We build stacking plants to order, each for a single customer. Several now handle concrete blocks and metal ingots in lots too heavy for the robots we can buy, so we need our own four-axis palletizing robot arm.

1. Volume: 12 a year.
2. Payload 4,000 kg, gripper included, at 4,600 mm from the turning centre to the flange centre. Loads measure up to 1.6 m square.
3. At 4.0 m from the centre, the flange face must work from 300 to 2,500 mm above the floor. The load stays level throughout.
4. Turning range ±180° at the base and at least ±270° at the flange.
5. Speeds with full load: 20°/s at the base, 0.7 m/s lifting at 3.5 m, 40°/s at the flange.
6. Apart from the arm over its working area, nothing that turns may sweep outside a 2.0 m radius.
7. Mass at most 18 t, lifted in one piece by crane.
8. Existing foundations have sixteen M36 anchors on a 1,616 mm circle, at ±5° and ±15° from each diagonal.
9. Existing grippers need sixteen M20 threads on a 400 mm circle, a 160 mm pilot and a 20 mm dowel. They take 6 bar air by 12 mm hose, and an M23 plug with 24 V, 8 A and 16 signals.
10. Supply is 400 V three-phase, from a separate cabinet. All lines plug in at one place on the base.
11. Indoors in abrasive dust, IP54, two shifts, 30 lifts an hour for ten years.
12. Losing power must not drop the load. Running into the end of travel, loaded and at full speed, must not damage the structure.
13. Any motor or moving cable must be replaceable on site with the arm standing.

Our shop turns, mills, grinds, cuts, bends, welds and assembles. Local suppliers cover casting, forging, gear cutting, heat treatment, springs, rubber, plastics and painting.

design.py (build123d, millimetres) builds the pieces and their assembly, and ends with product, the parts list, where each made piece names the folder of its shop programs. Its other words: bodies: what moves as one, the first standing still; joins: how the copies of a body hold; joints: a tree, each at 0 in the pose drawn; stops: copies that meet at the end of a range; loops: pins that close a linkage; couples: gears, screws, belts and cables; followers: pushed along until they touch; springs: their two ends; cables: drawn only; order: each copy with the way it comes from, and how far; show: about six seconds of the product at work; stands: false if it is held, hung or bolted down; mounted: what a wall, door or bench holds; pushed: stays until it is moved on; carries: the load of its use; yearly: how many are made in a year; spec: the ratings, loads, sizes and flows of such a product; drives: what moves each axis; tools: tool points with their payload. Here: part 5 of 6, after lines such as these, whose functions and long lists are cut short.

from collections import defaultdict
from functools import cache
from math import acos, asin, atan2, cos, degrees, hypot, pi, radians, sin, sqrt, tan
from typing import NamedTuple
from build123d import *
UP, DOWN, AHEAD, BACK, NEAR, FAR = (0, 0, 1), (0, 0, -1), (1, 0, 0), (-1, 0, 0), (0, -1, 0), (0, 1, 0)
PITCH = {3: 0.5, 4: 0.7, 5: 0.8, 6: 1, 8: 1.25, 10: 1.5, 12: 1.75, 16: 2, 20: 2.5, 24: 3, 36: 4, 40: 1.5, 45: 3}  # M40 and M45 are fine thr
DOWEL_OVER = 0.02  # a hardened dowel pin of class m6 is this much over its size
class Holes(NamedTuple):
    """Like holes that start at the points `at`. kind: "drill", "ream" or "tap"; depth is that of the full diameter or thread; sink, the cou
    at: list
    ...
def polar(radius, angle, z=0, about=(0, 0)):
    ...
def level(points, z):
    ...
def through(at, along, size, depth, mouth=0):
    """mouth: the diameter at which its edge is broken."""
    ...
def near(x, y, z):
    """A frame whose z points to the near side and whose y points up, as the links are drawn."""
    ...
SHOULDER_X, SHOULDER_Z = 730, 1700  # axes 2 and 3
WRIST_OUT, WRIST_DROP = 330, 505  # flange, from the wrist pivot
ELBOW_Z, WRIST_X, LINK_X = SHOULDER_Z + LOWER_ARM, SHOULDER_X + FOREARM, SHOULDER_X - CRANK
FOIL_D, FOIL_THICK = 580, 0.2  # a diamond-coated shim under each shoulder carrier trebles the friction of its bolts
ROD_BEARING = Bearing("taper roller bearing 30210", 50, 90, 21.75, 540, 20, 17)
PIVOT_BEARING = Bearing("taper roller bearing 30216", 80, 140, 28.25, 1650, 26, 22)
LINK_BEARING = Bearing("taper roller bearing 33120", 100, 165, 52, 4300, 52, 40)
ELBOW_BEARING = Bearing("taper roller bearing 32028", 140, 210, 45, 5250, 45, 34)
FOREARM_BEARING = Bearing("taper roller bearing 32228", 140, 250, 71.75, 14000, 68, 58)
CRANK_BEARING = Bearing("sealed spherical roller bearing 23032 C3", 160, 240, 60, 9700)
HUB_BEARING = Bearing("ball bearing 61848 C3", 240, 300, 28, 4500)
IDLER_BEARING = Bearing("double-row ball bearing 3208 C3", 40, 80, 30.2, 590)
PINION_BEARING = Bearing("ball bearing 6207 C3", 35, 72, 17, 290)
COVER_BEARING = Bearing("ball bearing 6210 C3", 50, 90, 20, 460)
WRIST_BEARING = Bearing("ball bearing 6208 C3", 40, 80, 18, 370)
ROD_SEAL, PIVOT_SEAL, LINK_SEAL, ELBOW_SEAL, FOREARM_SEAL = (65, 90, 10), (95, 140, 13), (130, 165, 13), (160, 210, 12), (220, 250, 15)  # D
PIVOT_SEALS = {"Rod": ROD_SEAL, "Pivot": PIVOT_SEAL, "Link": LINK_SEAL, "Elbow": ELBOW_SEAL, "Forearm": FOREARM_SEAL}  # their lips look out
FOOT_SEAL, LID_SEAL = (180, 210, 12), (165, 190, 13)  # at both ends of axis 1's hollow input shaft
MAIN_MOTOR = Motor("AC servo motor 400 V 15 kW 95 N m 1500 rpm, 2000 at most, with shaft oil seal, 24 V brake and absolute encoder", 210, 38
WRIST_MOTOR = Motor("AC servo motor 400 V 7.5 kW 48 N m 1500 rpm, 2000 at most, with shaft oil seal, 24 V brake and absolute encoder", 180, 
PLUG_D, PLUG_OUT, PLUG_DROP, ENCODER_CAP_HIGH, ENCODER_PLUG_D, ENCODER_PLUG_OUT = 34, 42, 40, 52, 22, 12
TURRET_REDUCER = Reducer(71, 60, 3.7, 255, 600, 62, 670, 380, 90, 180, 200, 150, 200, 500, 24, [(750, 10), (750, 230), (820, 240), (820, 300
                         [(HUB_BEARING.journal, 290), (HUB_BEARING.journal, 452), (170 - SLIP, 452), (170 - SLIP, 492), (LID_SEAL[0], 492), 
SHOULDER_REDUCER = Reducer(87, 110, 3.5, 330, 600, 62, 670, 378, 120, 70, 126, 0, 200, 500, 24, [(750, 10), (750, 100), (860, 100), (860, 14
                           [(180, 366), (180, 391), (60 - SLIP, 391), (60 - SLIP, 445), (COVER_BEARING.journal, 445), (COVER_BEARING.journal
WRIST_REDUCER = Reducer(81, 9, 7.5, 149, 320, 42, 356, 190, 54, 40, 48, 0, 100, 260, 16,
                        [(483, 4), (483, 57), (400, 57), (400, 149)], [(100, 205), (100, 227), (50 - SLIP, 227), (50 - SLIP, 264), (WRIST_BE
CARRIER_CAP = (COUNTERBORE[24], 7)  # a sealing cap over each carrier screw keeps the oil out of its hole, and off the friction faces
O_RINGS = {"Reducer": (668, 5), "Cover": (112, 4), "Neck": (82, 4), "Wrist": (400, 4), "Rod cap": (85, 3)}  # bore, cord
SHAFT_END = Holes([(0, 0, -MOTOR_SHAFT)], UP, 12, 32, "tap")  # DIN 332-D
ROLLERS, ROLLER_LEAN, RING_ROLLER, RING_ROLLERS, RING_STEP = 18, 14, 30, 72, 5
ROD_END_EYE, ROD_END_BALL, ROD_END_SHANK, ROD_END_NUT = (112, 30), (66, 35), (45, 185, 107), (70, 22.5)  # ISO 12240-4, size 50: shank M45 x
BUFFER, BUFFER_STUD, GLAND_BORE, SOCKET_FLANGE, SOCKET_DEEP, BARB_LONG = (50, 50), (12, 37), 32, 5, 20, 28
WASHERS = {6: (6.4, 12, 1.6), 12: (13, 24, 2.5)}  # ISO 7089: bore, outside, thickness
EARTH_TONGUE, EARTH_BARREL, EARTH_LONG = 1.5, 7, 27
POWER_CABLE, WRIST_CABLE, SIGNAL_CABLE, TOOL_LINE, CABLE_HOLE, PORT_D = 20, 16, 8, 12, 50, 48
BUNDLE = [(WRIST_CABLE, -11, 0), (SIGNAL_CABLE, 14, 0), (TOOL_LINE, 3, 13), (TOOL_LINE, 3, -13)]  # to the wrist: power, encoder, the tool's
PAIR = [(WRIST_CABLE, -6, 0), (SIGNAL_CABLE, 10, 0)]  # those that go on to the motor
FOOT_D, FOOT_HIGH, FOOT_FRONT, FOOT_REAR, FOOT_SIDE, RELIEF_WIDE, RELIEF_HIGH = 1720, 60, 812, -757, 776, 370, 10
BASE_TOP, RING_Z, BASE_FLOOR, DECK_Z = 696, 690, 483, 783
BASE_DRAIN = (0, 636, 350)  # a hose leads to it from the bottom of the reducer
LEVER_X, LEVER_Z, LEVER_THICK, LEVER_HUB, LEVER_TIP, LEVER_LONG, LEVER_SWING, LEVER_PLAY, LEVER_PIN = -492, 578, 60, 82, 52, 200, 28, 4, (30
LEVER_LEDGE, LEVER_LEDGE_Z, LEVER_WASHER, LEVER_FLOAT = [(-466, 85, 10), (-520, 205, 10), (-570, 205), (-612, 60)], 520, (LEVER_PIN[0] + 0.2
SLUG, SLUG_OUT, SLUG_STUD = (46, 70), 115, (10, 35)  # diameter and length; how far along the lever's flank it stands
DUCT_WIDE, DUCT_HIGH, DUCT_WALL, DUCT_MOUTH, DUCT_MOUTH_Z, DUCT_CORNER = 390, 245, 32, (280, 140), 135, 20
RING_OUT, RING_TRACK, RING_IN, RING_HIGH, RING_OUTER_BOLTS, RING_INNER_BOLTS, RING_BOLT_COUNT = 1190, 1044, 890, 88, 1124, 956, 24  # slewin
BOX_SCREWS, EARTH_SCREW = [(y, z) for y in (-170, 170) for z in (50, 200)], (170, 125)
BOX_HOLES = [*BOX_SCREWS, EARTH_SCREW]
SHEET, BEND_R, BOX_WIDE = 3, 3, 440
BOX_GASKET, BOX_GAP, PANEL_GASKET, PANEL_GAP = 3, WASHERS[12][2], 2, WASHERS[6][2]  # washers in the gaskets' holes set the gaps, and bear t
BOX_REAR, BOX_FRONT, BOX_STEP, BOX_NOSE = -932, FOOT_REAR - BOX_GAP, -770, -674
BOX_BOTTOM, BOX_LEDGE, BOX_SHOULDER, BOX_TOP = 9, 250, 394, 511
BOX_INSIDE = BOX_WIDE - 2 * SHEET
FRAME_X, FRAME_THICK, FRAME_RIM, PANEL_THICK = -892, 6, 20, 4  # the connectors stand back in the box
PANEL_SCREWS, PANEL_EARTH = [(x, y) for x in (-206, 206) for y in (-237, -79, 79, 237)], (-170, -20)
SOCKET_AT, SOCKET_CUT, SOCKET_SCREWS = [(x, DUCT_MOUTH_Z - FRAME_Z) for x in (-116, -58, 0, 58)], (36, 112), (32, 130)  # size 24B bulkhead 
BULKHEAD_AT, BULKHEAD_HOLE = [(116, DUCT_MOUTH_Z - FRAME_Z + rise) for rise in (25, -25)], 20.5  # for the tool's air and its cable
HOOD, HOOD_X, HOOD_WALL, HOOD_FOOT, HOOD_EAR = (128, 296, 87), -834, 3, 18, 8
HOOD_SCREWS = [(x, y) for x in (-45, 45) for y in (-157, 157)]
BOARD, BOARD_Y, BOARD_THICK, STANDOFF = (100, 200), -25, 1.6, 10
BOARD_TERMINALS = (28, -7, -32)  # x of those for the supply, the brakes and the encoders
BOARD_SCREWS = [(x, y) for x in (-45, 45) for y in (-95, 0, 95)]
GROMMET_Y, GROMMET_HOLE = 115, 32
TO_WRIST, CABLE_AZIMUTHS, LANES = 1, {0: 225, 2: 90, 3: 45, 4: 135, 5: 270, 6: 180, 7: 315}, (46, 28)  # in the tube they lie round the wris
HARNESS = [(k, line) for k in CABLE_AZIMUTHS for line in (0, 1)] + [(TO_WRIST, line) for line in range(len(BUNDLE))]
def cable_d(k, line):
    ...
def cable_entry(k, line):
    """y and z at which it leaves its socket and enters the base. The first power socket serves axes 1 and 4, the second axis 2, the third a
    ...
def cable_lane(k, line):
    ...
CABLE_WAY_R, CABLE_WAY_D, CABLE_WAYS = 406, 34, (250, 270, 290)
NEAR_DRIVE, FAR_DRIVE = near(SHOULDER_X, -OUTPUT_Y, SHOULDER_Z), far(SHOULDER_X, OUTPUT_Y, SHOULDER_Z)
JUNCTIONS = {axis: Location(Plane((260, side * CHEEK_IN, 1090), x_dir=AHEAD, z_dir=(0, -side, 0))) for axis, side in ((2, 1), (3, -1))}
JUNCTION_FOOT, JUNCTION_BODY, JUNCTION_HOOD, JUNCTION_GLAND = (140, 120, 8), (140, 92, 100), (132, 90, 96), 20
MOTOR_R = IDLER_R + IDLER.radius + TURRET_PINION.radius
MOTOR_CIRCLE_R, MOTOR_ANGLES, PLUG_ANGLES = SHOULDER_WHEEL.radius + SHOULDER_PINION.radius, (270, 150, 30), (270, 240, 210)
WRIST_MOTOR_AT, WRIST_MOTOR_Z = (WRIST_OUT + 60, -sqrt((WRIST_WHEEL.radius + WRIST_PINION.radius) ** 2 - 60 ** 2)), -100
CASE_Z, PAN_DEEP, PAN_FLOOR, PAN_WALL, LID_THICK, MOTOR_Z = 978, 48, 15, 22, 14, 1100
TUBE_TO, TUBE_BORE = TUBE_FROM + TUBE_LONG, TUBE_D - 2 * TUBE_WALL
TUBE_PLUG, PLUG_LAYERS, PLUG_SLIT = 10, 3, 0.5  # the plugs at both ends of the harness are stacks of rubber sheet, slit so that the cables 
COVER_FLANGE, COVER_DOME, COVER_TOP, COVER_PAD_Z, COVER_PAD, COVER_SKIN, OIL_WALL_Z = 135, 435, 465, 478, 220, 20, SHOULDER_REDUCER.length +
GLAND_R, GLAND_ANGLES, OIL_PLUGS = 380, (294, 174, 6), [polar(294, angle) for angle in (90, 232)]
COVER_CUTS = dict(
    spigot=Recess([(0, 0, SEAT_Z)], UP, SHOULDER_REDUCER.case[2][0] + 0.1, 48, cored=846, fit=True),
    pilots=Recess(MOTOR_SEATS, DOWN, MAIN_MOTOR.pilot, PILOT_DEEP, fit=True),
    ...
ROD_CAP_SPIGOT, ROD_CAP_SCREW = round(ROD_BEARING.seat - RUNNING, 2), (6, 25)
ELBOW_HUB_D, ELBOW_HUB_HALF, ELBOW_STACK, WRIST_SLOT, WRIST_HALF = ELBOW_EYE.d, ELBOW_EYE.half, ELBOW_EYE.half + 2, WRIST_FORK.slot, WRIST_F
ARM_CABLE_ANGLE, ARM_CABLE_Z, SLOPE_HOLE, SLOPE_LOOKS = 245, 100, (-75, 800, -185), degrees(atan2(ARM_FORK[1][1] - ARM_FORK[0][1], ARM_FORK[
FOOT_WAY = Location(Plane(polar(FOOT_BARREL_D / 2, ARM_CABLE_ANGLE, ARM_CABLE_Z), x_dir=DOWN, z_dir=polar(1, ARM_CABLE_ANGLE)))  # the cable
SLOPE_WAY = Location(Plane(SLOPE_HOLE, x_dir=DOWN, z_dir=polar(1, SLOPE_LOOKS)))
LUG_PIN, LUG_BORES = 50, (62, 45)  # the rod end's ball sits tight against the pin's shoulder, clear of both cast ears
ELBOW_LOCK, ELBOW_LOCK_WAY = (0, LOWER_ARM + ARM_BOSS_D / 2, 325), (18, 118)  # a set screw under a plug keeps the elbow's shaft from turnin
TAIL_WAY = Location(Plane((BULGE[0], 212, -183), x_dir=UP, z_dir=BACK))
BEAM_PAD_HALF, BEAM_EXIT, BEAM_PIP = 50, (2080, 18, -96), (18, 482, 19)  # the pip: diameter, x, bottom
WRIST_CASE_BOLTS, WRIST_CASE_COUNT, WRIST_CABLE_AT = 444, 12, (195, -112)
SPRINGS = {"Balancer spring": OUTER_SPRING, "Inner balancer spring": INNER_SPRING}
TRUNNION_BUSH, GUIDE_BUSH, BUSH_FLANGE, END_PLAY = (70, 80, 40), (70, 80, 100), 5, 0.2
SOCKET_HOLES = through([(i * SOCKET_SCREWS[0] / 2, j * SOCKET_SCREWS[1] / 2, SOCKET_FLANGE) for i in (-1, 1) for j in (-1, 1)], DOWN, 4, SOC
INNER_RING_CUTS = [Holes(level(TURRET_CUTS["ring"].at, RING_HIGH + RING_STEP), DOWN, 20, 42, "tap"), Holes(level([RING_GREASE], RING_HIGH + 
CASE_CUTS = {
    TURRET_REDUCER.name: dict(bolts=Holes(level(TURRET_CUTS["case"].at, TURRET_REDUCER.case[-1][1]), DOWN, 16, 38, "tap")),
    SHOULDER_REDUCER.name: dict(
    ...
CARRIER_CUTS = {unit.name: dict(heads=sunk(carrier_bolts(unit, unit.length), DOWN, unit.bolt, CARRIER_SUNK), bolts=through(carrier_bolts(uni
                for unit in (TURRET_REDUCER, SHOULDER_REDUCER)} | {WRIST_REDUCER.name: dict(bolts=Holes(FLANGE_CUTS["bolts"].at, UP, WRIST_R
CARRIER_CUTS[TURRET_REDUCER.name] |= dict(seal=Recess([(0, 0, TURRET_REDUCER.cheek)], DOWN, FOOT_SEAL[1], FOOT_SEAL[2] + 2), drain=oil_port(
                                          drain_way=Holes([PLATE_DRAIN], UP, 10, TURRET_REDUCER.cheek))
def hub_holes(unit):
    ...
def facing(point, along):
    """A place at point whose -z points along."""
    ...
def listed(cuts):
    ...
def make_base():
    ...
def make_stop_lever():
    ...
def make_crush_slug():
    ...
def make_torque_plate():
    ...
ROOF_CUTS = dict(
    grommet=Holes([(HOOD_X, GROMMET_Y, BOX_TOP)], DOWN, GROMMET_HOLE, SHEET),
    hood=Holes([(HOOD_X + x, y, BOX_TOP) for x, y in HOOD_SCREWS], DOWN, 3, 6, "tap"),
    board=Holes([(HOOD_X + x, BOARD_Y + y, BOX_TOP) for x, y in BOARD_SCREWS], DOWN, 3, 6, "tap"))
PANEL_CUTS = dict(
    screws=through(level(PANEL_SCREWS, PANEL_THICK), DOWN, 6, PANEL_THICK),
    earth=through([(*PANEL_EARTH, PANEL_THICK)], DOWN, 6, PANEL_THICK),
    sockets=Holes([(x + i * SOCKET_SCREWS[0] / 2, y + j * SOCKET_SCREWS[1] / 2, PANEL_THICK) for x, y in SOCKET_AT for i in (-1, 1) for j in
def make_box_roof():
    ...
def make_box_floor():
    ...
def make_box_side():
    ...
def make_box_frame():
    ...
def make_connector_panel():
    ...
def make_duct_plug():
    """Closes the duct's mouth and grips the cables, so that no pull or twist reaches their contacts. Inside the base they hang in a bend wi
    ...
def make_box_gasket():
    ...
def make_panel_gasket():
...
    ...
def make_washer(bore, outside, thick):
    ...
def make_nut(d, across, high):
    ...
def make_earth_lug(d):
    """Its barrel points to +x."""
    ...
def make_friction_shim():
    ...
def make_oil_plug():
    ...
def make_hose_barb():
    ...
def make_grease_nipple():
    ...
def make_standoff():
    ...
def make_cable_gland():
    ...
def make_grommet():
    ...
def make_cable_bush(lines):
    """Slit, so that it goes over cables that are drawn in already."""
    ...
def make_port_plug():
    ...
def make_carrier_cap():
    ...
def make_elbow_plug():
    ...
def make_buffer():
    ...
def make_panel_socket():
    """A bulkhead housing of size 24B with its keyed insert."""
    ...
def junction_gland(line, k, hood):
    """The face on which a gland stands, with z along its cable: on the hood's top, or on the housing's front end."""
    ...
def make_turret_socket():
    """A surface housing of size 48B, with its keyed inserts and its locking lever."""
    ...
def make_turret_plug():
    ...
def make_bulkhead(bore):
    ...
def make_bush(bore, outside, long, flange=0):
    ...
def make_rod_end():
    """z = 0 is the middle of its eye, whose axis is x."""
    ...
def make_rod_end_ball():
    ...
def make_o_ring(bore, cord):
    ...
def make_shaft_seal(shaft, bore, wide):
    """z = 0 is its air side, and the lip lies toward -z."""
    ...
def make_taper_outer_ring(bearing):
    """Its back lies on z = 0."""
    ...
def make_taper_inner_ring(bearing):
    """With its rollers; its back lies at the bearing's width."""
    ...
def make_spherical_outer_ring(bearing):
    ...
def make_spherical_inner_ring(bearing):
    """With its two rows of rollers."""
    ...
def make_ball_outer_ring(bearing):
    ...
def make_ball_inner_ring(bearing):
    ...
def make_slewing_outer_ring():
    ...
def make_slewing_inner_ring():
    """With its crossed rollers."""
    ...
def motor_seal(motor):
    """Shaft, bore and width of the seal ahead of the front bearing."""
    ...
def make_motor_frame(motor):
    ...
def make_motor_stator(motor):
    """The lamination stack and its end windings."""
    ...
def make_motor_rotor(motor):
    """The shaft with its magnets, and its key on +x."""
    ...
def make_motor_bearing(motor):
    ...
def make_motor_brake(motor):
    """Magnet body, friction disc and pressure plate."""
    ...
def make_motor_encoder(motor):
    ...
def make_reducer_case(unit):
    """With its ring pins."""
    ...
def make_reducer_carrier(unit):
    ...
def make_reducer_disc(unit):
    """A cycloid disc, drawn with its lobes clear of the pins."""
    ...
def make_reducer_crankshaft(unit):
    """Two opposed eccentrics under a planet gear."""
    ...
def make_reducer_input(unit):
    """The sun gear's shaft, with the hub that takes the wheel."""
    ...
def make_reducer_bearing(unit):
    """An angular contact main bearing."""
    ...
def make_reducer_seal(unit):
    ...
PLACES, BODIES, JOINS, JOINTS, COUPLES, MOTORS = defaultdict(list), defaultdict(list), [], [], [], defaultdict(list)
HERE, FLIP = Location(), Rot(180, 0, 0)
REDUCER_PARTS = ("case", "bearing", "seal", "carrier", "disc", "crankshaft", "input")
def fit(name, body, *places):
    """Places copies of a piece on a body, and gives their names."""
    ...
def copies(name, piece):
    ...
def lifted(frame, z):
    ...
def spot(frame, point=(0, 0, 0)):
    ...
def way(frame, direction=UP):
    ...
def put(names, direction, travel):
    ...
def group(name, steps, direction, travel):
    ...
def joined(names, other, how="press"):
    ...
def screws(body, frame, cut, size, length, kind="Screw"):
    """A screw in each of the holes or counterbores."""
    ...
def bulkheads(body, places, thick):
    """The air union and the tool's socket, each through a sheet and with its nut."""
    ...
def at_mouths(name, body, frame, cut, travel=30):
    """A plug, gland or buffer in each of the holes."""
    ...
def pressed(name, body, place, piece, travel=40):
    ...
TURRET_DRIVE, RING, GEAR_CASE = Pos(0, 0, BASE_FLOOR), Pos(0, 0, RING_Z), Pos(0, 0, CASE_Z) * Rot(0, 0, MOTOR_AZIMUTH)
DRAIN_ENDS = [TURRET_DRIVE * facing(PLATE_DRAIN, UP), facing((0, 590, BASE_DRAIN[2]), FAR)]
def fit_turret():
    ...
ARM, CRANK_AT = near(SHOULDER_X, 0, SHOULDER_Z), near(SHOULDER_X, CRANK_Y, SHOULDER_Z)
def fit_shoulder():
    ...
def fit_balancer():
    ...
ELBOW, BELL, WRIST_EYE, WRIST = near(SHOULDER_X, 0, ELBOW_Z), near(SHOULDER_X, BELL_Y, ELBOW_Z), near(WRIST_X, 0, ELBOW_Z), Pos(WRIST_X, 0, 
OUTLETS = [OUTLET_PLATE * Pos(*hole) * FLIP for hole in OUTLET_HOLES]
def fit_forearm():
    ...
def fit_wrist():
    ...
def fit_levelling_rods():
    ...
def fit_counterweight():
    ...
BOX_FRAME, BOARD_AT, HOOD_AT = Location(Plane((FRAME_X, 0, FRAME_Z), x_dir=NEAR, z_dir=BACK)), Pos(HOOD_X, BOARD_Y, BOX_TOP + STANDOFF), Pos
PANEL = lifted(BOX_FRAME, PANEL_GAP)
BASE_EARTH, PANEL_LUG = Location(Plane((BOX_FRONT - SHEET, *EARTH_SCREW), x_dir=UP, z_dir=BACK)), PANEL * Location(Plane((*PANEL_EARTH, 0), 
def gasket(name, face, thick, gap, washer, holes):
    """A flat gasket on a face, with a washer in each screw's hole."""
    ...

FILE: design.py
def fit_connector_box():
    floor, roof = fit("Box floor", "base", HERE), fit("Box roof", "base", HERE)
    sides, frame = fit("Box side", "base", near(0, BOX_WIDE / 2, 0), near(0, -BOX_INSIDE / 2, 0)), fit("Box frame", "base", BOX_FRAME)
    for side in sides:
        joined(floor + roof + frame, side, "weld")
    joined(floor + frame, roof[0], "weld"), joined(frame, floor[0], "weld")
    box = [{"put": sides[:1]}, put(floor, NEAR, 30), put(roof, NEAR, 30), put(frame, NEAR, 30), put(sides[1:], NEAR, 30)]
    sockets = [PANEL * Pos(x, y, PANEL_THICK) for x, y in SOCKET_AT]
    panel = [{"put": fit("Connector panel", "base", PANEL)}, put(fit("Power socket", "base", *sockets[:3]) + fit("Signal socket", "base", sockets[3]), BACK, 40),
             *[screws("base", socket, SOCKET_HOLES, 4, 10) for socket in sockets], screws("base", PANEL, PANEL_CUTS["earth"], 6, 12),
             *bulkheads("base", [PANEL * Pos(*hole, PANEL_THICK) for hole in BULKHEAD_AT], PANEL_THICK), put(fit("Earth lug M6", "base", PANEL_LUG), AHEAD, 20), put(fit("Earth nut", "base", lifted(PANEL_LUG, EARTH_TONGUE)), AHEAD, 20)]
    layers = [Location(Plane((FOOT_REAR + k * TUBE_PLUG, 0, 0), x_dir=FAR, z_dir=AHEAD)) for k in reversed(range(PLUG_LAYERS))]
    return [*[put(joined(fit("Duct plug", "base", layer), "Base-1"), BACK, 40) for layer in layers],
            *gasket("Box gasket", Location(Plane((BOX_FRONT, 0, 0), x_dir=FAR, z_dir=AHEAD)), BOX_GASKET, BOX_GAP, 12, BOX_HOLES), *group("connector box", box, BACK, 150),
            screws("base", HERE, through([(BOX_FRONT - SHEET, y, z) for y, z in BOX_SCREWS], AHEAD, 10, 0), 10, 25),
            put(fit("Earth lug M10", "base", BASE_EARTH), BACK, 20), screws("base", BASE_EARTH, through([(0, 0, EARTH_TONGUE)], DOWN, 10, 0), 10, 25),
            at_mouths("Grommet", "base", HERE, ROOF_CUTS["grommet"], 20), at_mouths("Standoff", "base", HERE, ROOF_CUTS["board"], 20),
            put(fit("Brake board", "base", BOARD_AT), UP, 20), screws("base", BOARD_AT, through(level(BOARD_SCREWS, BOARD_THICK), DOWN, 3, 0), 3, 6, "Pan screw"),
            put(fit("Hood gasket", "base", HOOD_AT), UP, 40), put(fit("Board hood", "base", HOOD_AT), UP, 40), screws("base", HOOD_AT, through(level(HOOD_SCREWS, HOOD_EAR), DOWN, 3, 0), 3, 12, "Pan screw"),
            *gasket("Panel gasket", BOX_FRAME, PANEL_GASKET, PANEL_GAP, 6, PANEL_SCREWS), *group("connector panel", panel, BACK, 80), screws("base", PANEL, PANEL_CUTS["screws"], 6, 12)]


ORDER = [*fit_turret(), *fit_shoulder(), *fit_balancer(), *fit_forearm(), *fit_wrist(), *fit_levelling_rods(), *fit_counterweight(), *fit_connector_box()]


# ================================================================ harness
# The controller stands in a cabinet of its own, with one drive for each motor and the two-channel stop circuit, which brakes the axes and cuts the drives.
#   400 V three-phase, from each motor's drive: power socket, cable 4 x 10 mm2 (7 main motors, 34 A, 80 A peak) or 4 x 4 mm2 (wrist, 17 A, 42 A peak), motor plug.
#   24 V, 10.3 A, from the cabinet's brake relays: two cores in each power cable to its brake (1.3 A; wrist 1 A).
#   24 V, 10.3 A, from the cabinet's service key switch, which is dead while the robot works: signal socket, brake board, and from its relays by a lead to each power socket, to those cores.
#   A monitor core goes back from the board to the stop circuit, which does not start while the board's enable relay is closed.
#   A timer on the board frees the brakes of axes 2 and 3 for 0.1 s at each press, however long the button is held.
#   5 V, 0.2 A each, from the drives: signal socket, encoder cable with the winding's temperature sensor, encoder plug.
#   3 V, 0.3 mA, from the cell on the brake board: signal socket, and on to the encoders' turn counters.
#   For the tool, 24 V at 8 A with 16 signals, and air at 6 bar: socket and union on the panel, a cable and a hose of 12, socket and union on the wrist. The tool's own loop takes axis 4's turn.
#   Earth: the fourth core of each power cable goes to its motor's frame, which earths turret and wrist; two wires of 10 mm2 go to the panel's lug and to that of box and base.
#   All lines of axes 2 and 3 pass a connector on their cheek, so the stretch that twists in axis 1 is changed with covers, motors and brakes in place.
# Contacts and cables are rated for the steady current, and bear the peak for the second that it lasts. A cable is drawn in before its contacts are clipped into the socket or hood.
EARTH_WIRE, CABLE_BEND = 6, 3.6  # a bend's radius is given in diameters
SOCKET_BACK, TUBE_LOOP = FRAME_X - PANEL_GAP - PANEL_THICK + SOCKET_DEEP, TUBE_TO + 110


def on(body, frame, *points):
    return [(body, Vector(spot(frame, point))) for point in points]


def cable(d, corners, finish="black rubber"):
    """Straight from corner to corner, with each corner rounded; a corner may give a radius of its own."""
    legs = [b[1] - a[1] for a, b in zip(corners, corners[1:])]
    stations = [(*corners[0][:2], legs[0])]
    for (body, corner, *radius), before, after in zip(corners[1:], legs, legs[1:]):
        setback = max([CABLE_BEND * d, *radius]) * tan(radians(before.get_angle(after)) / 2)
        stations += [(body, corner - before.normalized() * setback, before), (body, corner + after.normalized() * setback, after)] if setback > 2 else [(body, corner, after)]
    stations.append((*corners[-1][:2], legs[-1]))
    return {"d": d, "finish": finish, "through": [[body, [round(v, 1) for v in point], [round(v, 3) for v in heading.normalized()]] for body, point, heading in stations]}


def up_the_tube(k, line):
    """From its socket, through the duct and up axis 1, along which it twists."""
    (y, z), lane = cable_entry(k, line), cable_lane(k, line)
    return on("base", HERE, (SOCKET_BACK, y, z), (-700, y, z), (-520, y, z), (*lane, z + 30)) + on("turret", HERE, (*lane, TUBE_TO - 60), *[(*lane, TUBE_LOOP + 30 * line)] * (k != TO_WRIST))


def round_to_plug(body, case, motor, start, signal):
    """Climbs round a motor from the point `start` to one of its plugs."""
    x, y, z = Plane(case).to_local_coords(start)
    bearing_angle, radius, top = degrees(atan2(y, x)), motor.side / 2 + PLUG_OUT + 18 * signal, motor.plug_z - PLUG_DROP
    count = int(abs(bearing_angle) / 50) + 1
    side = 30 if bearing_angle > 0 else -30
    turns = [polar(radius, bearing_angle * (1 - k / count), z + (top - 65 - z) * k / count) for k in range(1, count)]
    if signal:
        high = motor.length + ENCODER_CAP_HIGH / 2
        return on(body, case, *turns, (radius - 10, side, top - 65), (radius - 10, side, high - 55), (radius - 10, 0, high), (motor.side / 2 + ENCODER_PLUG_OUT, 0, high))
    return on(body, case, *turns, (radius, 0, top - 65), (radius, 0, top))


def to_turret_motor(signal):
    run = on("turret", GEAR_CASE, (MOTOR_R - 90, 135 + 20 * signal, TUBE_LOOP - CASE_Z))
    return run + round_to_plug("turret", MOTORS[1][0][0], MAIN_MOTOR, run[-1][1], signal)


def junction_end(axis, k, signal, hood, lead):
    """The mouth of a motor's gland in the cheek's connector, and a point `lead` before it. The lowest gland of the housing serves the foremost hole."""
    place = (1, 0, 2)[k]
    return on("turret", JUNCTIONS[axis] * junction_gland(signal, place, hood).location, (0, 0, JUNCTION_GLAND), (0, 0, JUNCTION_GLAND + lead))


def to_junction(axis, k, signal):
    return junction_end(axis, k, signal, True, 75)[::-1]


def to_shoulder_motor(axis, k, signal):
    """From the cheek's connector through the cheek, between the cover's two walls, and out by the gland beside the motor.
    These leads never flex. They are laid in the cover on the bench, and their tails go through the flange as it is pushed on."""
    frame, hole, gland = {2: FAR_DRIVE, 3: NEAR_DRIVE}[axis], CABLE_WAYS[(1, 0, 2)[k]], GLAND_ANGLES[k] + 360 * (k == 2)
    out, level_z = (-5, 11)[signal], SHOULDER_REDUCER.length + 2
    ahead = spot(frame, polar(CABLE_WAY_R, hole))[0] - SHOULDER_X
    run = junction_end(axis, k, signal, False, 230 + 0.6 * ahead)
    run += on("turret", frame, polar(CABLE_WAY_R + out, hole, -110), polar(CABLE_WAY_R + out, hole, level_z),
             *([] if k == 0 else [polar(GLAND_R + 14 + out, (hole + gland) / 2 + (gland - hole) * share, level_z) for share in (-0.17, 0.17)]),
             polar(GLAND_R + out, gland, level_z), polar(GLAND_R + out, gland, COVER_DOME + 90))
    return run + round_to_plug("turret", MOTORS[axis][k][0], MAIN_MOTOR, run[-1][1], signal)


def wrist_run():
    """The middle of the wrist's bundle, and its ways through walls: for each the corner behind it, the body, the piece and the place.
    The loop under the shoulder is 1190 long and the one behind the elbow 1000; pulled taut at the ends of their ranges, they need 1050 and 910."""
    loop = [(0, 0, TUBE_TO - 60), (0, 0, 1220), (180, -70, 1220), (330, -ARM_CABLE_Z, 1040), (520, -ARM_CABLE_Z, 1040)]
    legs = [(on("turret", HERE, *loop), "lower arm", "Lower arm-1", ARM * FOOT_WAY, 246, -120),
            (on("lower arm", ARM, (40, 500, SLOPE_HOLE[2])), "lower arm", "Lower arm-1", ARM * SLOPE_WAY, -100, 304),
            ([], "forearm", "Forearm tail-1", ELBOW * TAIL_WAY, 220, -160),
            (on("forearm", ELBOW, (130, 212, -40), (290, 140, 0), (730, 126, 0)), "forearm", "Forearm beam-1", ELBOW * facing(BEAM_EXIT, UP), -106, 240)]
    run, ways = [], []
    for approach, body, piece, place, start, end in legs:
        run += approach + on(body, place, (0, 0, start), (0, 0, end))
        ways.append((len(run) - 1, body, piece, place))
    return run + on("wrist", WRIST, (-90, WRIST_HALF + 45, -130), (40, WRIST_HALF + 45, WRIST_CABLE_AT[1])), ways


def sections(run):
    """For each corner after the first, the bundle's x and y on the leg before it and in its mitre. Carried on so, the bundle does not twist."""
    legs = [(b - a).normalized() for (_, a), (_, b) in zip(run, run[1:])]
    axes, out = [Vector(AHEAD), Vector(FAR)], []
    for before, after in zip(legs, legs[1:] + legs[-1:]):
        mitred = [axis - before * axis.dot(before + after) / before.dot(before + after) for axis in axes]
        out.append((axes, mitred))
        axes = [axis - after * axis.dot(after) for axis in mitred]
    return out


WRIST_RUN, WALL_WAYS = wrist_run()
SECTIONS = sections(WRIST_RUN)
ORDER += [pressed("Harness bush", body, Location(Plane(place.position, x_dir=SECTIONS[corner - 1][0][0], z_dir=way(place))), piece, 30) for corner, body, piece, place in WALL_WAYS]


def to_wrist(line):
    """A loop under the shoulder, up the lower arm, a loop behind the elbow, along the forearm, and in a sag past the wrist's pivot."""
    _, x, y = BUNDLE[line]
    run = [(body, corner + across * x + over * y, CABLE_BEND * WRIST_CABLE) for (body, corner), (_, (across, over)) in zip(WRIST_RUN[1:], SECTIONS)]
    if line >= len(PAIR):
        return run[:-1] + on("wrist", WRIST, (200, WRIST_HALF + 40 + 15 * line, 0)) + on("wrist", OUTLETS[line - len(PAIR)], (0, 0, -90 - 25 * line), (0, 0, -SOCKET_DEEP))
    run += on("wrist", WRIST, *[(WRIST_CABLE_AT[0], y, WRIST_CABLE_AT[1] + PAIR[line][1]) for y in (WRIST_HALF + 45, WRIST_MOTOR_AT[1] + 20)])
    return run + round_to_plug("wrist", MOTORS[4][0][0], WRIST_MOTOR, run[-1][1], line)


def to_brake_board(k, socket, terminal_x):
    """From the back of a socket, up the box and through the grommet."""
    y, (x1, y1, _) = -SOCKET_AT[socket][0] - 10 * (k == 0) + 10 * (k == 4), polar(7.5, 72 * k, 0, (HOOD_X, GROMMET_Y))
    end = (HOOD_X + terminal_x, BOARD_Y + BOARD[1] / 2 - 4, BOX_TOP + STANDOFF + BOARD_THICK)
    return on("base", HERE, (SOCKET_BACK, y, DUCT_MOUTH_Z + 50), (x1, y, DUCT_MOUTH_Z + 50), (x1, y, 280), (x1, y1, 440), (x1, y1, BOX_TOP + 62), (*end[:2], BOX_TOP + 62), end)


def drain_hose():
    down, out = DRAIN_ENDS
    return cable(14, on("base", down, (0, 0, BARB_LONG), (0, 0, BASE_FLOOR - BASE_DRAIN[2] - 10)) + on("base", out, (0, 0, 130), (0, 0, BARB_LONG)))


def earth_wires():
    """From the first power socket's earth screws to both lugs."""
    y, top, bottom, middle = -SOCKET_AT[0][0] + 12, DUCT_MOUTH_Z + 51, DUCT_MOUTH_Z - 51, EARTH_BARREL / 2
    to_base = on("base", HERE, (SOCKET_BACK, y, top), (-830, y, top)) + on("base", BASE_EARTH, (EARTH_LONG + 28, 0, middle), (EARTH_LONG, 0, middle))
    to_panel = on("base", HERE, (SOCKET_BACK, y, bottom), (-825, y, bottom), (-825, EARTH_SCREW[0], bottom)) + on("base", PANEL_LUG, (EARTH_LONG + 43, 0, middle), (EARTH_LONG, 0, middle))
    return [cable(EARTH_WIRE, corners, "green plastic") for corners in (to_base, to_panel)]


ROUTES = [to_turret_motor, to_wrist, *[lambda signal, axis=axis, k=k: to_junction(axis, k, signal) for axis in (2, 3) for k in range(len(MOTOR_ANGLES))]]
BOARD_LEADS = [(3, BOARD_TERMINALS[0]), *[(socket, BOARD_TERMINALS[1] + 9 * (1 - socket)) for socket in range(3)], (3, BOARD_TERMINALS[2])]
CABLES = [cable(cable_d(k, line), up_the_tube(k, line) + ROUTES[k](line), "blue plastic" if line == 2 else "black rubber") for k, line in HARNESS]
CABLES += [cable(d, to_shoulder_motor(axis, k, signal)) for axis in (2, 3) for k in range(len(MOTOR_ANGLES)) for signal, d in enumerate((POWER_CABLE, SIGNAL_CABLE))]
CABLES += [cable(SIGNAL_CABLE, to_brake_board(k, *lead)) for k, lead in enumerate(BOARD_LEADS)] + earth_wires() + [drain_hose()]


# ================================================================ parts list
ORANGE, BLACK, STEEL = "#dd5a24 paint", "#262828 paint", "ground steel"
CAST_STEEL, IRON, PIN_STEEL, C45, SHEET_STEEL, PLATE_STEEL = "cast steel", "ductile iron", "alloy steel 42CrMo4", "steel C45", "mild steel S235", "structural steel S355"
SOFT_ALUMINIUM = "aluminium 3003-H14"
MADE = [
    (CAST_STEEL, ORANGE, ["Turret", "Lower arm", "Drive link", "Forearm tail", "Forearm beam", "Bell crank", "Rod anchor", "Wrist"]),
    (CAST_STEEL, BLACK, ["Crank", "Counterweight", "Rear rod", "Upper rod", "Balancer head"]),
    (IRON, ORANGE, ["Gear pan", "Motor pedestal", "Shoulder cover"]),
    (IRON, BLACK, ["Base", "Balancer barrel"]),
    (PIN_STEEL, STEEL, ["Turret pinion", "Shoulder pinion", "Wrist pinion", "Idler", "Turret wheel", "Shoulder wheel", "Wrist wheel"]),
    (PIN_STEEL, ORANGE, ["Rod pin", "Crank pin", "Tail pin", "Wrist pin", "Tail sleeve", "Wrist sleeve", "Elbow shaft", "Trunnion", "Balancer pin"]),
    (PIN_STEEL, STEEL, ["Idler pin", "Crank shaft", "Rod spacer", "Link spacer", "Pivot spacer", "Crank spacer", "Elbow spacer"]),
    (C45, STEEL, ["Elbow sleeve", "Bell sleeve", "Rod washer", "Pinion washer", "Balancer piston"]),
    (C45, "chrome", ["Balancer rod"]),
    (C45, ORANGE, ["Elbow plate"]),
    (C45, BLACK, ["Tool flange", "Rod cap", "Pinion cap"]),
    (SHEET_STEEL, ORANGE, ["Cover lid", "Forearm lid"]),
    (SHEET_STEEL, BLACK, ["Box roof", "Box floor", "Box side", "Box frame", "Connector panel"]),
    (SHEET_STEEL, "zinc steel", ["Cable tube"]),
    ("spring steel", "blackened steel", list(SPRINGS)),
    ("rubber NBR", "black rubber", ["Box gasket"]),
    ("PA12", "#262828 plastic", ["Board hood"]),
    ("FR4", "green", ["Brake board"]),
    ("rubber NBR", "black rubber", ["Panel gasket", "Tube plug", "Duct plug"]),
    ("foam", "black rubber", ["Hood gasket"]),
    (PIN_STEEL, BLACK, ["Stop lever"]),
    (PLATE_STEEL, "zinc steel", ["Torque plate"]),
    (SHEET_STEEL, ORANGE, ["Outlet plate"]),
    ("PA12", "#262828 plastic", ["Tube guard"]),
    (C45, STEEL, ["Seal ring"]),
    (SHEET_STEEL, "zinc steel", ["Crush sleeve"]),
    (SOFT_ALUMINIUM, "aluminium", ["Crush slug"])]


def thread(d, pitch, start, along, length, male):
    return {"male": male, "d": d, "pitch": pitch, "from": [round(v, 3) for v in start], "to": [round(v + length * w, 3) for v, w in zip(start, along)]}


def tapped(cuts):
    return [thread(cut.d, cut.lead, point, cut.along, cut.depth, False) for cut in listed(cuts) if isinstance(cut, Holes) and cut.kind == "tap" for point in cut.at]


def stud(d, length, z=0, pitch=0):
    return [thread(d, pitch or PITCH[d], (0, 0, z), DOWN, length, True)]


def bought(name, grams, material="steel", finish=STEEL, threads=()):
    return {"bought": name, "material": material, "finish": finish, "grams": round(grams), **({"threads": list(threads)} if threads else {})}


def fasteners():
    """Cap screws are of grade 12.9 and countersunk ones of 10.9; each is set to its torque in a locking compound, which also seals its thread."""
    standards = {"Screw": "ISO4762", "Countersunk screw": "ISO10642", "Pan screw": "ISO7045", "Set screw": "ISO4026", "Dowel": "ISO2338", "Washer": "ISO7089"}
    pieces = {}
    for name in PLACES:
        kind, _, size = name.rpartition(" ")
        if kind in standards and size.startswith("M24"):
            length = int(size[4:])
            pieces[name] = bought(f"socket cap screw {size}, grade 12.9", 160 + 3.55 * length, finish="blackened steel", threads=stud(24, length))
        elif kind in standards:
            pieces[name] = {"bought": f"{standards[kind]} {size}", "finish": ORANGE if name in PAINTED_OVER else "blackened steel"}
    return pieces


PAINTED_OVER = ("Countersunk screw M6x16", "Countersunk screw M12x35", "Screw M16x45", "Screw M8x25")  # only where they show
BEARINGS = {"Rod": ROD_BEARING, "Pivot": PIVOT_BEARING, "Link": LINK_BEARING, "Elbow": ELBOW_BEARING, "Forearm": FOREARM_BEARING, "Crank": CRANK_BEARING, "Hub": HUB_BEARING,
            "Idler": IDLER_BEARING, "Pinion": PINION_BEARING, "Cover": COVER_BEARING, "Wrist": WRIST_BEARING}
MOTOR_SHARES = dict(frame=0.26, stator=0.37, bearing=0.01, seal=0.0005, brake=0.1, encoder=0.01, rotor=0.24)  # of a motor's mass
REDUCER_KILOGRAMS = {"Turret reducer": (TURRET_REDUCER, (253, 17, 1.4, 279, 109, 13, 53)), "Shoulder reducer": (SHOULDER_REDUCER, (270, 17, 1.4, 322, 172, 32, 16)), "Wrist reducer": (WRIST_REDUCER, (54, 2.4, 0.4, 57, 13, 4.6, 4))}

def units():
    pieces = {}
    for name, size in BEARINGS.items():
        for ring, share in (("outer", 0.44), ("inner", 0.56)):
            pieces[f"{name} bearing {ring} ring"] = bought(f"{size.name}, {size.bore} x {size.outside} x {size.width}", share * size.grams, "bearing steel 100Cr6")
    for name, (shaft, bore, wide) in (PIVOT_SEALS | {"Lid": LID_SEAL}).items():
        pieces[f"{name} seal"] = bought(f"rotary shaft seal {shaft} x {bore} x {wide}, type A, nbr", (bore ** 2 - shaft ** 2) * wide / 600, "rubber", "black rubber")
    for name, (bore, cord) in O_RINGS.items():
        pieces[f"{name} O-ring"] = bought(f"O-ring {bore} x {cord}, nbr", (bore + cord) * cord ** 2 / 325, "rubber NBR", "black rubber")
    for d in (6, 10):
        pieces[f"Earth lug M{d}"] = bought(f"crimp cable lug DIN 46235, 10 mm2, M{d}", d, "copper", "tin")
    for name, motor in (("Main motor", MAIN_MOTOR), ("Wrist motor", WRIST_MOTOR)):
        for part, share in MOTOR_SHARES.items():
            finish = {"frame": BLACK, "stator": "copper", "seal": "black rubber", "encoder": "black plastic"}.get(part, STEEL)
            material = {"frame": "aluminium", "seal": "rubber FKM"}.get(part, "steel")
            pieces[f"{name} {part}"] = bought(motor.name, 1000 * share * motor.kilograms, material, finish, tapped([SHAFT_END] if part == "rotor" else []))
    for name, (unit, kilograms) in REDUCER_KILOGRAMS.items():
        holes = dict(case=CASE_CUTS[unit.name], carrier=CARRIER_CUTS[unit.name], input=[hub_holes(unit)])
        for part, mass in zip(REDUCER_PARTS, kilograms):
            finish = {"case": ORANGE, "carrier": "blackened steel", "seal": "black rubber"}.get(part, STEEL)
            pieces[f"{name} {part}"] = bought(unit.name, 1000 * mass, "rubber" if part == "seal" else "steel", finish, tapped(holes.get(part, [])))
    ring, rod_end = f"crossed roller slewing ring {RING_IN} x {RING_OUT} x {RING_HIGH + RING_STEP}", f"rod end ISO 12240-4, size {LUG_PIN}, male M45 x 3, 290 kN"
    junction = "heavy-duty connector size 48B, surface housing and locking hood, 690 V, ten 70 A power, six 16 A brake and 42 signal contacts"
    return pieces | {
        "Turret socket": bought(junction, 1500, "aluminium", "grey paint"), "Turret plug": bought(junction, 1100, "aluminium", "grey paint"),
        "Slewing outer ring": bought(ring, 156000), "Slewing inner ring": bought(ring, 157000, threads=tapped(INNER_RING_CUTS)),
        "Rod end": bought(rod_end, 3100, finish="blackened steel", threads=stud(45, ROD_END_SHANK[2], ROD_END_SHANK[2] - ROD_END_SHANK[1])), "Rod end ball": bought(rod_end, 320),
        "Rod end nut": bought("thin lock nut M45 x 3, ISO 8675", 460, finish="zinc steel", threads=[thread(45, PITCH[45], (0, 0, 0), UP, ROD_END_NUT[1], False)]),
        "Trunnion bush": bought("flanged bronze bush {} x {} x {}, graphite plugged".format(*TRUNNION_BUSH), 580, "phosphor bronze", "bronze"),
        "Guide bush": bought("bronze bush {} x {} x {}, graphite plugged".format(*GUIDE_BUSH), 1030, "phosphor bronze", "bronze"),
        "Friction shim": bought(f"diamond-coated friction shim {FOIL_D} x {SHOULDER_REDUCER.pilot} x {FOIL_THICK}", 350),
        "Hardened dowel 25x60": bought("hardened dowel pin 25 m6 x 60, steel, ISO 8734", 228),
        "Pull dowel 25x70": bought("hardened dowel pin 25 m6 x 70 with internal thread, steel, ISO 8735", 225),
        "Diamond pin 16x40": bought("diamond locating pin 16 x 40, straight shank m6, head 15.95, hardened steel", 52),
        "Diamond pin 20x50": bought("diamond locating pin 20 x 50, straight shank m6, head 19.8, hardened steel", 103),
        "Lever pin": bought("hardened dowel pin {} m6 x {}, steel".format(*LEVER_PIN), 880),
        "Lever washer": bought("hardened support washer DIN 988 S {:.0f} x {} x {}".format(*LEVER_WASHER), 13),
        "Turret reducer inner seal": bought(TURRET_REDUCER.name, 230, "rubber", "black rubber"),
        "Carrier cap": bought("sealing end cap {} x {}, nbr on a steel core".format(*CARRIER_CAP), 12, "rubber NBR", "black rubber"),
        "Carrier nut": {"bought": "ISO4032 M24", "finish": "blackened steel"},
        "Bulkhead nut": {"bought": "ISO4035 M20x1.5", "finish": "zinc steel"},
        "Hose barb": bought("hose barb fitting M12x1.5, hose 8 mm, straight, brass", 22, "brass", "brass", stud(12, 8.5, -1.5, 1.5)),
        "Air union": bought("push-in bulkhead union for 12 mm air hose, M20 x 1.5, 10 bar", 70, "brass", "nickel", stud(20, SOCKET_DEEP, pitch=1.5)),
        "Tool socket": bought("circular bulkhead socket M23, 19 keyed contacts, 63 V 8 A, M20 x 1.5", 75, "brass", "nickel", stud(20, SOCKET_DEEP, pitch=1.5)),
        "Earth nut": {"bought": "ISO4032 M6", "finish": "zinc steel"},
        "Cable bush": bought(f"slit rubber cable bush {CABLE_HOLE}, for cables of {WRIST_CABLE} and {SIGNAL_CABLE}", 55, "rubber NBR", "black rubber"),
        "Harness bush": bought(f"slit rubber cable bush {CABLE_HOLE}, for cables of {WRIST_CABLE}, {SIGNAL_CABLE} and twice {TOOL_LINE}", 48, "rubber NBR", "black rubber"),
        "Port plug": bought(f"rubber blanking plug {PORT_D}", 32, "rubber NBR", "black rubber"),
        "Elbow plug": bought(f"domed rubber blanking plug {ELBOW_LOCK_WAY[0]}", 6, "rubber NBR", "black rubber"),
        "Buffer": bought("cellular polyurethane stop buffer {} x {} with M12 stud".format(*BUFFER), 110, "rubber", "black rubber", stud(*BUFFER_STUD)),
        "Oil plug": bought("taper screw plug DIN906 M12x1.5, steel, hexagon socket 6", 7, finish=ORANGE, threads=stud(12, 10, pitch=1.5)),
        "Grease nipple": bought("cone lubricator DIN 71412 A, M10 x 1", 7, finish="zinc steel", threads=stud(10, 6, pitch=1)),
        "Cable gland": bought("cable gland M40 x 1.5 with two-hole insert", 70, "PA6", "black plastic", stud(40, 9)),
        "Grommet": bought("rubber grommet 32 x 24 for 3 mm sheet", 8, "rubber", "black rubber"),
        "Standoff": bought("brass spacer pillar M3, 10 high, with a 6 mm stud", 2, "brass", "brass", stud(3, 6) + [thread(3, PITCH[3], (0, 0, STANDOFF), DOWN, 7, False)]),
        "Power socket": bought("heavy-duty bulkhead socket size 24B, 690 V, ten 70 A power and six 16 A brake contacts", 420, "aluminium", "grey paint"),
        "Signal socket": bought("heavy-duty bulkhead socket size 24B, 108 signal contacts, 50 V 10 A", 380, "aluminium", "grey paint")}


def drive(axis, motor, reducer, stage, speed):
    """Torque at the joint, in N m: all its motors through the spur stage and the reducer, or what the reducer bears."""
    gain = len(MOTORS[axis]) * stage * reducer.ratio * EFFICIENCY
    parts = MOTORS[axis][0][1]
    rated, peak = min(round(motor.torque * gain, -2), 1000 * reducer.rated), min(round(motor.peak * gain, -2), 2500 * reducer.rated)
    return {"joint": f"axis {axis}", "by": [parts["stator"][0], parts["rotor"][0]], "rated": rated, "peak": peak, "speed": speed, "brake": True}


EFFICIENCY, PAYLOAD = 0.8, 4000
TOOL_POINT = [WRIST_X + WRIST_OUT, 0, ELBOW_Z - WRIST_DROP]

if __name__ == "__main__":
    assembly = Compound(children=[
        *copies("Base", make_base()),  # Base
        *copies("Stop lever", make_stop_lever()),  # Stop lever
        *copies("Crush slug", make_crush_slug()),  # Crush slug
        *copies("Set screw M10x35", make_set_screw(*SLUG_STUD)),  # Set screw M10x35
        *copies("Lever washer", make_washer(*LEVER_WASHER)),  # Lever washer
        *copies("Lever pin", make_dowel(LEVER_PIN[0] + DOWEL_OVER, LEVER_PIN[1])),  # Lever pin
        *copies("Turret reducer case", make_reducer_case(TURRET_REDUCER)),  # Turret reducer case
        *copies("Turret reducer bearing", make_reducer_bearing(TURRET_REDUCER)),  # Turret reducer bearing
        *copies("Turret reducer seal", make_reducer_seal(TURRET_REDUCER)),  # Turret reducer seal
        *copies("Turret reducer carrier", make_reducer_carrier(TURRET_REDUCER)),  # Turret reducer carrier
        *copies("Turret reducer disc", make_reducer_disc(TURRET_REDUCER)),  # Turret reducer disc
        *copies("Turret reducer crankshaft", make_reducer_crankshaft(TURRET_REDUCER)),  # Turret reducer crankshaft
        *copies("Turret reducer input", make_reducer_input(TURRET_REDUCER)),  # Turret reducer input
        *copies("Turret reducer inner seal", make_shaft_seal(*FOOT_SEAL)),  # Turret reducer inner seal
        *copies("Torque plate", make_torque_plate()),  # Torque plate
        *copies("Screw M24x260", make_cap_screw(24, 260)),  # Screw M24x260
        *copies("Carrier nut", make_nut(24, 36, 21.5)),  # Carrier nut
        *copies("Carrier cap", make_carrier_cap()),  # Carrier cap
        *copies("Hose barb", make_hose_barb()),  # Hose barb
        *copies("Slewing outer ring", make_slewing_outer_ring()),  # Slewing outer ring
        *copies("Slewing inner ring", make_slewing_inner_ring()),  # Slewing inner ring
        *copies("Screw M20x100", make_cap_screw(20, 100)),  # Screw M20x100
        *copies("Turret", make_turret()),  # Turret
        *copies("Screw M16x110", make_cap_screw(16, 110)),  # Screw M16x110
        *copies("Screw M20x110", make_cap_screw(20, 110)),  # Screw M20x110
        *copies("Grease nipple", make_grease_nipple()),  # Grease nipple
        *copies("Gear pan", make_gear_pan()),  # Gear pan
        *copies("Hub bearing outer ring", make_ball_outer_ring(HUB_BEARING)),  # Hub bearing outer ring
        *copies("Hub bearing inner ring", make_ball_inner_ring(HUB_BEARING)),  # Hub bearing inner ring
        *copies("Pinion bearing outer ring", make_ball_outer_ring(PINION_BEARING)),  # Pinion bearing outer ring
        *copies("Pinion bearing inner ring", make_ball_inner_ring(PINION_BEARING)),  # Pinion bearing inner ring
        *copies("Idler pin", make_idler_pin()),  # Idler pin
        *copies("Pinion cap", make_pinion_cap()),  # Pinion cap
        *copies("Dowel 8x24", make_dowel(8, 24)),  # Dowel 8x24
        *copies("Oil plug", make_oil_plug()),  # Oil plug
        *copies("Screw M16x55", make_cap_screw(16, 55)),  # Screw M16x55
        *copies("Turret wheel", make_turret_wheel()),  # Turret wheel
        *copies("Screw M12x45", make_cap_screw(12, 45)),  # Screw M12x45
        *copies("Idler", make_idler()),  # Idler
        *copies("Idler bearing outer ring", make_ball_outer_ring(IDLER_BEARING)),  # Idler bearing outer ring
        *copies("Idler bearing inner ring", make_ball_inner_ring(IDLER_BEARING)),  # Idler bearing inner ring
        *copies("Motor pedestal", make_motor_pedestal()),  # Motor pedestal
        *copies("Lid seal", make_shaft_seal(*LID_SEAL)),  # Lid seal
        *copies("Screw M8x25", make_cap_screw(8, 25)),  # Screw M8x25
        *copies("Cable tube", make_cable_tube()),  # Cable tube
        *copies("Tube guard", make_tube_guard()),  # Tube guard
        *copies("Tube plug", make_tube_plug()),  # Tube plug
        *copies("Main motor frame", make_motor_frame(MAIN_MOTOR)),  # Main motor frame
        *copies("Main motor stator", make_motor_stator(MAIN_MOTOR)),  # Main motor stator
        *copies("Main motor bearing", make_motor_bearing(MAIN_MOTOR)),  # Main motor bearing
        *copies("Main motor seal", make_shaft_seal(*motor_seal(MAIN_MOTOR))),  # Main motor seal
        *copies("Main motor brake", make_motor_brake(MAIN_MOTOR)),  # Main motor brake
        *copies("Main motor encoder", make_motor_encoder(MAIN_MOTOR)),  # Main motor encoder
        *copies("Main motor rotor", make_motor_rotor(MAIN_MOTOR)),  # Main motor rotor
        *copies("Turret pinion", make_turret_pinion()),  # Turret pinion
        *copies("Screw M12x120", make_cap_screw(12, 120)),  # Screw M12x120
        *copies("Cover O-ring", make_o_ring(*O_RINGS["Cover"])),  # Cover O-ring
        *copies("Screw M12x40", make_cap_screw(12, 40)),  # Screw M12x40
        *copies("Crank", make_crank()),  # Crank
        *copies("Crank bearing outer ring", make_spherical_outer_ring(CRANK_BEARING)),  # Crank bearing outer ring
        *copies("Crank bearing inner ring", make_spherical_inner_ring(CRANK_BEARING)),  # Crank bearing inner ring
        *copies("Lower arm", make_lower_arm()),  # Lower arm
        *copies("Cable bush", make_cable_bush(PAIR)),  # Cable bush
        *copies("Harness bush", make_cable_bush(BUNDLE)),  # Harness bush
        *copies("Crank shaft", make_crank_shaft()),  # Crank shaft
        *copies("Screw M12x35", make_cap_screw(12, 35)),  # Screw M12x35
        *copies("Shoulder reducer case", make_reducer_case(SHOULDER_REDUCER)),  # Shoulder reducer case
        *copies("Shoulder reducer bearing", make_reducer_bearing(SHOULDER_REDUCER)),  # Shoulder reducer bearing
        *copies("Shoulder reducer seal", make_reducer_seal(SHOULDER_REDUCER)),  # Shoulder reducer seal
        *copies("Shoulder reducer carrier", make_reducer_carrier(SHOULDER_REDUCER)),  # Shoulder reducer carrier
        *copies("Shoulder reducer disc", make_reducer_disc(SHOULDER_REDUCER)),  # Shoulder reducer disc
        *copies("Shoulder reducer crankshaft", make_reducer_crankshaft(SHOULDER_REDUCER)),  # Shoulder reducer crankshaft
        *copies("Shoulder reducer input", make_reducer_input(SHOULDER_REDUCER)),  # Shoulder reducer input
        *copies("Screw M20x55", make_cap_screw(20, 55)),  # Screw M20x55
        *copies("Pull dowel 25x70", make_pull_dowel()),  # Pull dowel 25x70
        *copies("Friction shim", make_friction_shim()),  # Friction shim
        *copies("Screw M24x340", make_cap_screw(24, 340)),  # Screw M24x340
        *copies("Reducer O-ring", make_o_ring(*O_RINGS["Reducer"])),  # Reducer O-ring
        *copies("Shoulder wheel", make_shoulder_wheel()),  # Shoulder wheel
        *copies("Screw M16x45", make_cap_screw(16, 45)),  # Screw M16x45
        *copies("Shoulder cover", make_shoulder_cover()),  # Shoulder cover
        *copies("Cover bearing outer ring", make_ball_outer_ring(COVER_BEARING)),  # Cover bearing outer ring
        *copies("Cover bearing inner ring", make_ball_inner_ring(COVER_BEARING)),  # Cover bearing inner ring
        *copies("Cover lid", make_cover_lid()),  # Cover lid
        *copies("Countersunk screw M6x16", make_countersunk_screw(6, 16)),  # Countersunk screw M6x16
        *copies("Cable gland", make_cable_gland()),  # Cable gland
        *copies("Turret socket", make_turret_socket()),  # Turret socket
        *copies("Turret plug", make_turret_plug()),  # Turret plug
        *copies("Screw M6x20", make_cap_screw(6, 20)),  # Screw M6x20
        *copies("Shoulder pinion", make_shoulder_pinion()),  # Shoulder pinion
        *copies("Pinion washer", make_pinion_washer()),  # Pinion washer
        *copies("Crush sleeve", make_crush_sleeve()),  # Crush sleeve
        *copies("Buffer", make_buffer()),  # Buffer
        *copies("Drive link", make_drive_link()),  # Drive link
        *copies("Link bearing outer ring", make_taper_outer_ring(LINK_BEARING)),  # Link bearing outer ring
        *copies("Link bearing inner ring", make_taper_inner_ring(LINK_BEARING)),  # Link bearing inner ring
        *copies("Link spacer", make_link_spacer()),  # Link spacer
        *copies("Link seal", make_shaft_seal(*LINK_SEAL)),  # Link seal
        *copies("Crank pin", make_crank_pin()),  # Crank pin
        *copies("Countersunk screw M12x35", make_countersunk_screw(12, 35)),  # Countersunk screw M12x35
        *copies("Balancer barrel", make_balancer_barrel()),  # Balancer barrel
        *copies("Balancer head", make_balancer_head()),  # Balancer head
        *copies("Balancer rod", make_balancer_rod()),  # Balancer rod
        *copies("Balancer piston", make_balancer_piston()),  # Balancer piston
        *copies("Screw M24x80", make_cap_screw(24, 80)),  # Screw M24x80
        *copies("Trunnion bush", make_bush(*TRUNNION_BUSH, BUSH_FLANGE)),  # Trunnion bush
        *copies("Port plug", make_port_plug()),  # Port plug
        *copies("Balancer spring", make_balancer_spring()),  # Balancer spring
        *copies("Inner balancer spring", make_inner_balancer_spring()),  # Inner balancer spring
        *copies("Screw M16x70", make_cap_screw(16, 70)),  # Screw M16x70
        *copies("Guide bush", make_bush(*GUIDE_BUSH)),  # Guide bush
        *copies("Rod end", make_rod_end()),  # Rod end
        *copies("Rod end ball", make_rod_end_ball()),  # Rod end ball
        *copies("Rod end nut", make_nut(ROD_END_SHANK[0], *ROD_END_NUT)),  # Rod end nut
        *copies("Trunnion", make_trunnion()),  # Trunnion
        *copies("Balancer pin", make_balancer_pin()),  # Balancer pin
        *copies("Forearm tail", make_forearm_tail()),  # Forearm tail
        *copies("Forearm beam", make_forearm_beam()),  # Forearm beam
        *copies("Elbow bearing outer ring", make_taper_outer_ring(ELBOW_BEARING)),  # Elbow bearing outer ring
        *copies("Elbow bearing inner ring", make_taper_inner_ring(ELBOW_BEARING)),  # Elbow bearing inner ring
        *copies("Forearm bearing outer ring", make_taper_outer_ring(FOREARM_BEARING)),  # Forearm bearing outer ring
        *copies("Forearm bearing inner ring", make_taper_inner_ring(FOREARM_BEARING)),  # Forearm bearing inner ring
        *copies("Forearm seal", make_shaft_seal(*FOREARM_SEAL)),  # Forearm seal
        *copies("Seal ring", make_seal_ring()),  # Seal ring
        *copies("Crank spacer", make_crank_spacer()),  # Crank spacer
        *copies("Elbow spacer", make_elbow_spacer()),  # Elbow spacer
        *copies("Elbow seal", make_shaft_seal(*ELBOW_SEAL)),  # Elbow seal
        *copies("Pivot bearing outer ring", make_taper_outer_ring(PIVOT_BEARING)),  # Pivot bearing outer ring
        *copies("Pivot bearing inner ring", make_taper_inner_ring(PIVOT_BEARING)),  # Pivot bearing inner ring
        *copies("Pivot spacer", make_pivot_spacer()),  # Pivot spacer
        *copies("Pivot seal", make_shaft_seal(*PIVOT_SEAL)),  # Pivot seal
        *copies("Dowel 16x40", make_dowel(16, 40)),  # Dowel 16x40
        *copies("Diamond pin 16x40", make_diamond_pin(16, 40, 15.95)),  # Diamond pin 16x40
        *copies("Screw M24x70", make_cap_screw(24, 70)),  # Screw M24x70
        *copies("Forearm lid", make_forearm_lid()),  # Forearm lid
        *copies("Bell crank", make_bell_crank()),  # Bell crank
        *copies("Elbow shaft", make_elbow_shaft()),  # Elbow shaft
        *copies("Elbow sleeve", make_elbow_sleeve()),  # Elbow sleeve
        *copies("Bell sleeve", make_bell_sleeve()),  # Bell sleeve
        *copies("Elbow plate", make_elbow_plate()),  # Elbow plate
        *copies("Set screw M16x30", make_set_screw(16, 30)),  # Set screw M16x30
        *copies("Elbow plug", make_elbow_plug()),  # Elbow plug
        *copies("Tail sleeve", make_tail_sleeve()),  # Tail sleeve
        *copies("Tail pin", make_tail_pin()),  # Tail pin
        *copies("Wrist", make_wrist()),  # Wrist
        *copies("Wrist bearing outer ring", make_ball_outer_ring(WRIST_BEARING)),  # Wrist bearing outer ring
        *copies("Wrist bearing inner ring", make_ball_inner_ring(WRIST_BEARING)),  # Wrist bearing inner ring
        *copies("Wrist reducer case", make_reducer_case(WRIST_REDUCER)),  # Wrist reducer case
        *copies("Wrist reducer bearing", make_reducer_bearing(WRIST_REDUCER)),  # Wrist reducer bearing
        *copies("Wrist reducer seal", make_reducer_seal(WRIST_REDUCER)),  # Wrist reducer seal
        *copies("Wrist reducer carrier", make_reducer_carrier(WRIST_REDUCER)),  # Wrist reducer carrier
        *copies("Wrist reducer disc", make_reducer_disc(WRIST_REDUCER)),  # Wrist reducer disc
        *copies("Wrist reducer crankshaft", make_reducer_crankshaft(WRIST_REDUCER)),  # Wrist reducer crankshaft
        *copies("Wrist reducer input", make_reducer_input(WRIST_REDUCER)),  # Wrist reducer input
        *copies("Wrist wheel", make_wrist_wheel()),  # Wrist wheel
        *copies("Screw M10x35", make_cap_screw(10, 35)),  # Screw M10x35
        *copies("Wrist O-ring", make_o_ring(*O_RINGS["Wrist"])),  # Wrist O-ring
        *copies("Screw M16x60", make_cap_screw(16, 60)),  # Screw M16x60
        *copies("Tool flange", make_tool_flange()),  # Tool flange
        *copies("Outlet plate", make_outlet_plate()),  # Outlet plate
        *copies("Air union", make_bulkhead(TOOL_LINE)),  # Air union
        *copies("Tool socket", make_bulkhead(17)),  # Tool socket
        *copies("Bulkhead nut", make_nut(20, 30, 10)),  # Bulkhead nut
        *copies("Wrist motor frame", make_motor_frame(WRIST_MOTOR)),  # Wrist motor frame
        *copies("Wrist motor stator", make_motor_stator(WRIST_MOTOR)),  # Wrist motor stator
        *copies("Wrist motor bearing", make_motor_bearing(WRIST_MOTOR)),  # Wrist motor bearing
        *copies("Wrist motor seal", make_shaft_seal(*motor_seal(WRIST_MOTOR))),  # Wrist motor seal
        *copies("Wrist motor brake", make_motor_brake(WRIST_MOTOR)),  # Wrist motor brake
        *copies("Wrist motor encoder", make_motor_encoder(WRIST_MOTOR)),  # Wrist motor encoder
        *copies("Wrist motor rotor", make_motor_rotor(WRIST_MOTOR)),  # Wrist motor rotor
        *copies("Wrist pinion", make_wrist_pinion()),  # Wrist pinion
        *copies("Screw M12x55", make_cap_screw(12, 55)),  # Screw M12x55
        *copies("Neck O-ring", make_o_ring(*O_RINGS["Neck"])),  # Neck O-ring
        *copies("Wrist sleeve", make_wrist_sleeve()),  # Wrist sleeve
        *copies("Wrist pin", make_wrist_pin()),  # Wrist pin
        *copies("Hardened dowel 25x60", make_dowel(25 + DOWEL_OVER, 60)),  # Hardened dowel 25x60
        *copies("Rod anchor", make_rod_anchor()),  # Rod anchor
        *copies("Screw M20x90", make_cap_screw(20, 90)),  # Screw M20x90
        *copies("Rear rod", make_rear_rod()),  # Rear rod
        *copies("Rod bearing outer ring", make_taper_outer_ring(ROD_BEARING)),  # Rod bearing outer ring
        *copies("Rod bearing inner ring", make_taper_inner_ring(ROD_BEARING)),  # Rod bearing inner ring
        *copies("Rod spacer", make_rod_spacer()),  # Rod spacer
        *copies("Rod seal", make_shaft_seal(*ROD_SEAL)),  # Rod seal
        *copies("Rod pin", make_rod_pin()),  # Rod pin
        *copies("Rod washer", make_rod_washer()),  # Rod washer
        *copies("Screw M16x40", make_cap_screw(16, 40)),  # Screw M16x40
        *copies("Rod cap", make_rod_cap()),  # Rod cap
        *copies("Rod cap O-ring", make_o_ring(*O_RINGS["Rod cap"])),  # Rod cap O-ring
        *copies("Set screw M6x25", make_set_screw(*ROD_CAP_SCREW)),  # Set screw M6x25
        *copies("Upper rod", make_upper_rod()),  # Upper rod
        *copies("Dowel 20x50", make_dowel(20, 50)),  # Dowel 20x50
        *copies("Diamond pin 20x50", make_diamond_pin(20, 50, 19.8)),  # Diamond pin 20x50
        *copies("Counterweight", make_counterweight()),  # Counterweight
        *copies("Screw M24x130", make_cap_screw(24, 130)),  # Screw M24x130
        *copies("Box floor", make_box_floor()),  # Box floor
        *copies("Box roof", make_box_roof()),  # Box roof
        *copies("Box side", make_box_side()),  # Box side
        *copies("Box frame", make_box_frame()),  # Box frame
        *copies("Connector panel", make_connector_panel()),  # Connector panel
        *copies("Power socket", make_panel_socket()),  # Power socket
        *copies("Signal socket", make_panel_socket()),  # Signal socket
        *copies("Screw M4x10", make_cap_screw(4, 10)),  # Screw M4x10
        *copies("Screw M6x12", make_cap_screw(6, 12)),  # Screw M6x12
        *copies("Earth lug M6", make_earth_lug(6)),  # Earth lug M6
        *copies("Earth nut", make_nut(6, 10, 5.2)),  # Earth nut
        *copies("Duct plug", make_duct_plug()),  # Duct plug
        *copies("Box gasket", make_box_gasket()),  # Box gasket
        *copies("Washer M12", make_washer(*WASHERS[12])),  # Washer M12
        *copies("Screw M10x25", make_cap_screw(10, 25)),  # Screw M10x25
        *copies("Earth lug M10", make_earth_lug(10)),  # Earth lug M10
        *copies("Grommet", make_grommet()),  # Grommet
        *copies("Standoff", make_standoff()),  # Standoff
        *copies("Brake board", make_brake_board()),  # Brake board
        *copies("Pan screw M3x6", make_pan_screw(3, 6)),  # Pan screw M3x6
        *copies("Hood gasket", make_hood_gasket()),  # Hood gasket
        *copies("Board hood", make_board_hood()),  # Board hood
        *copies("Pan screw M3x12", make_pan_screw(3, 12)),  # Pan screw M3x12
        *copies("Panel gasket", make_panel_gasket()),  # Panel gasket
        *copies("Washer M6", make_washer(*WASHERS[6])),  # Washer M6
    ])
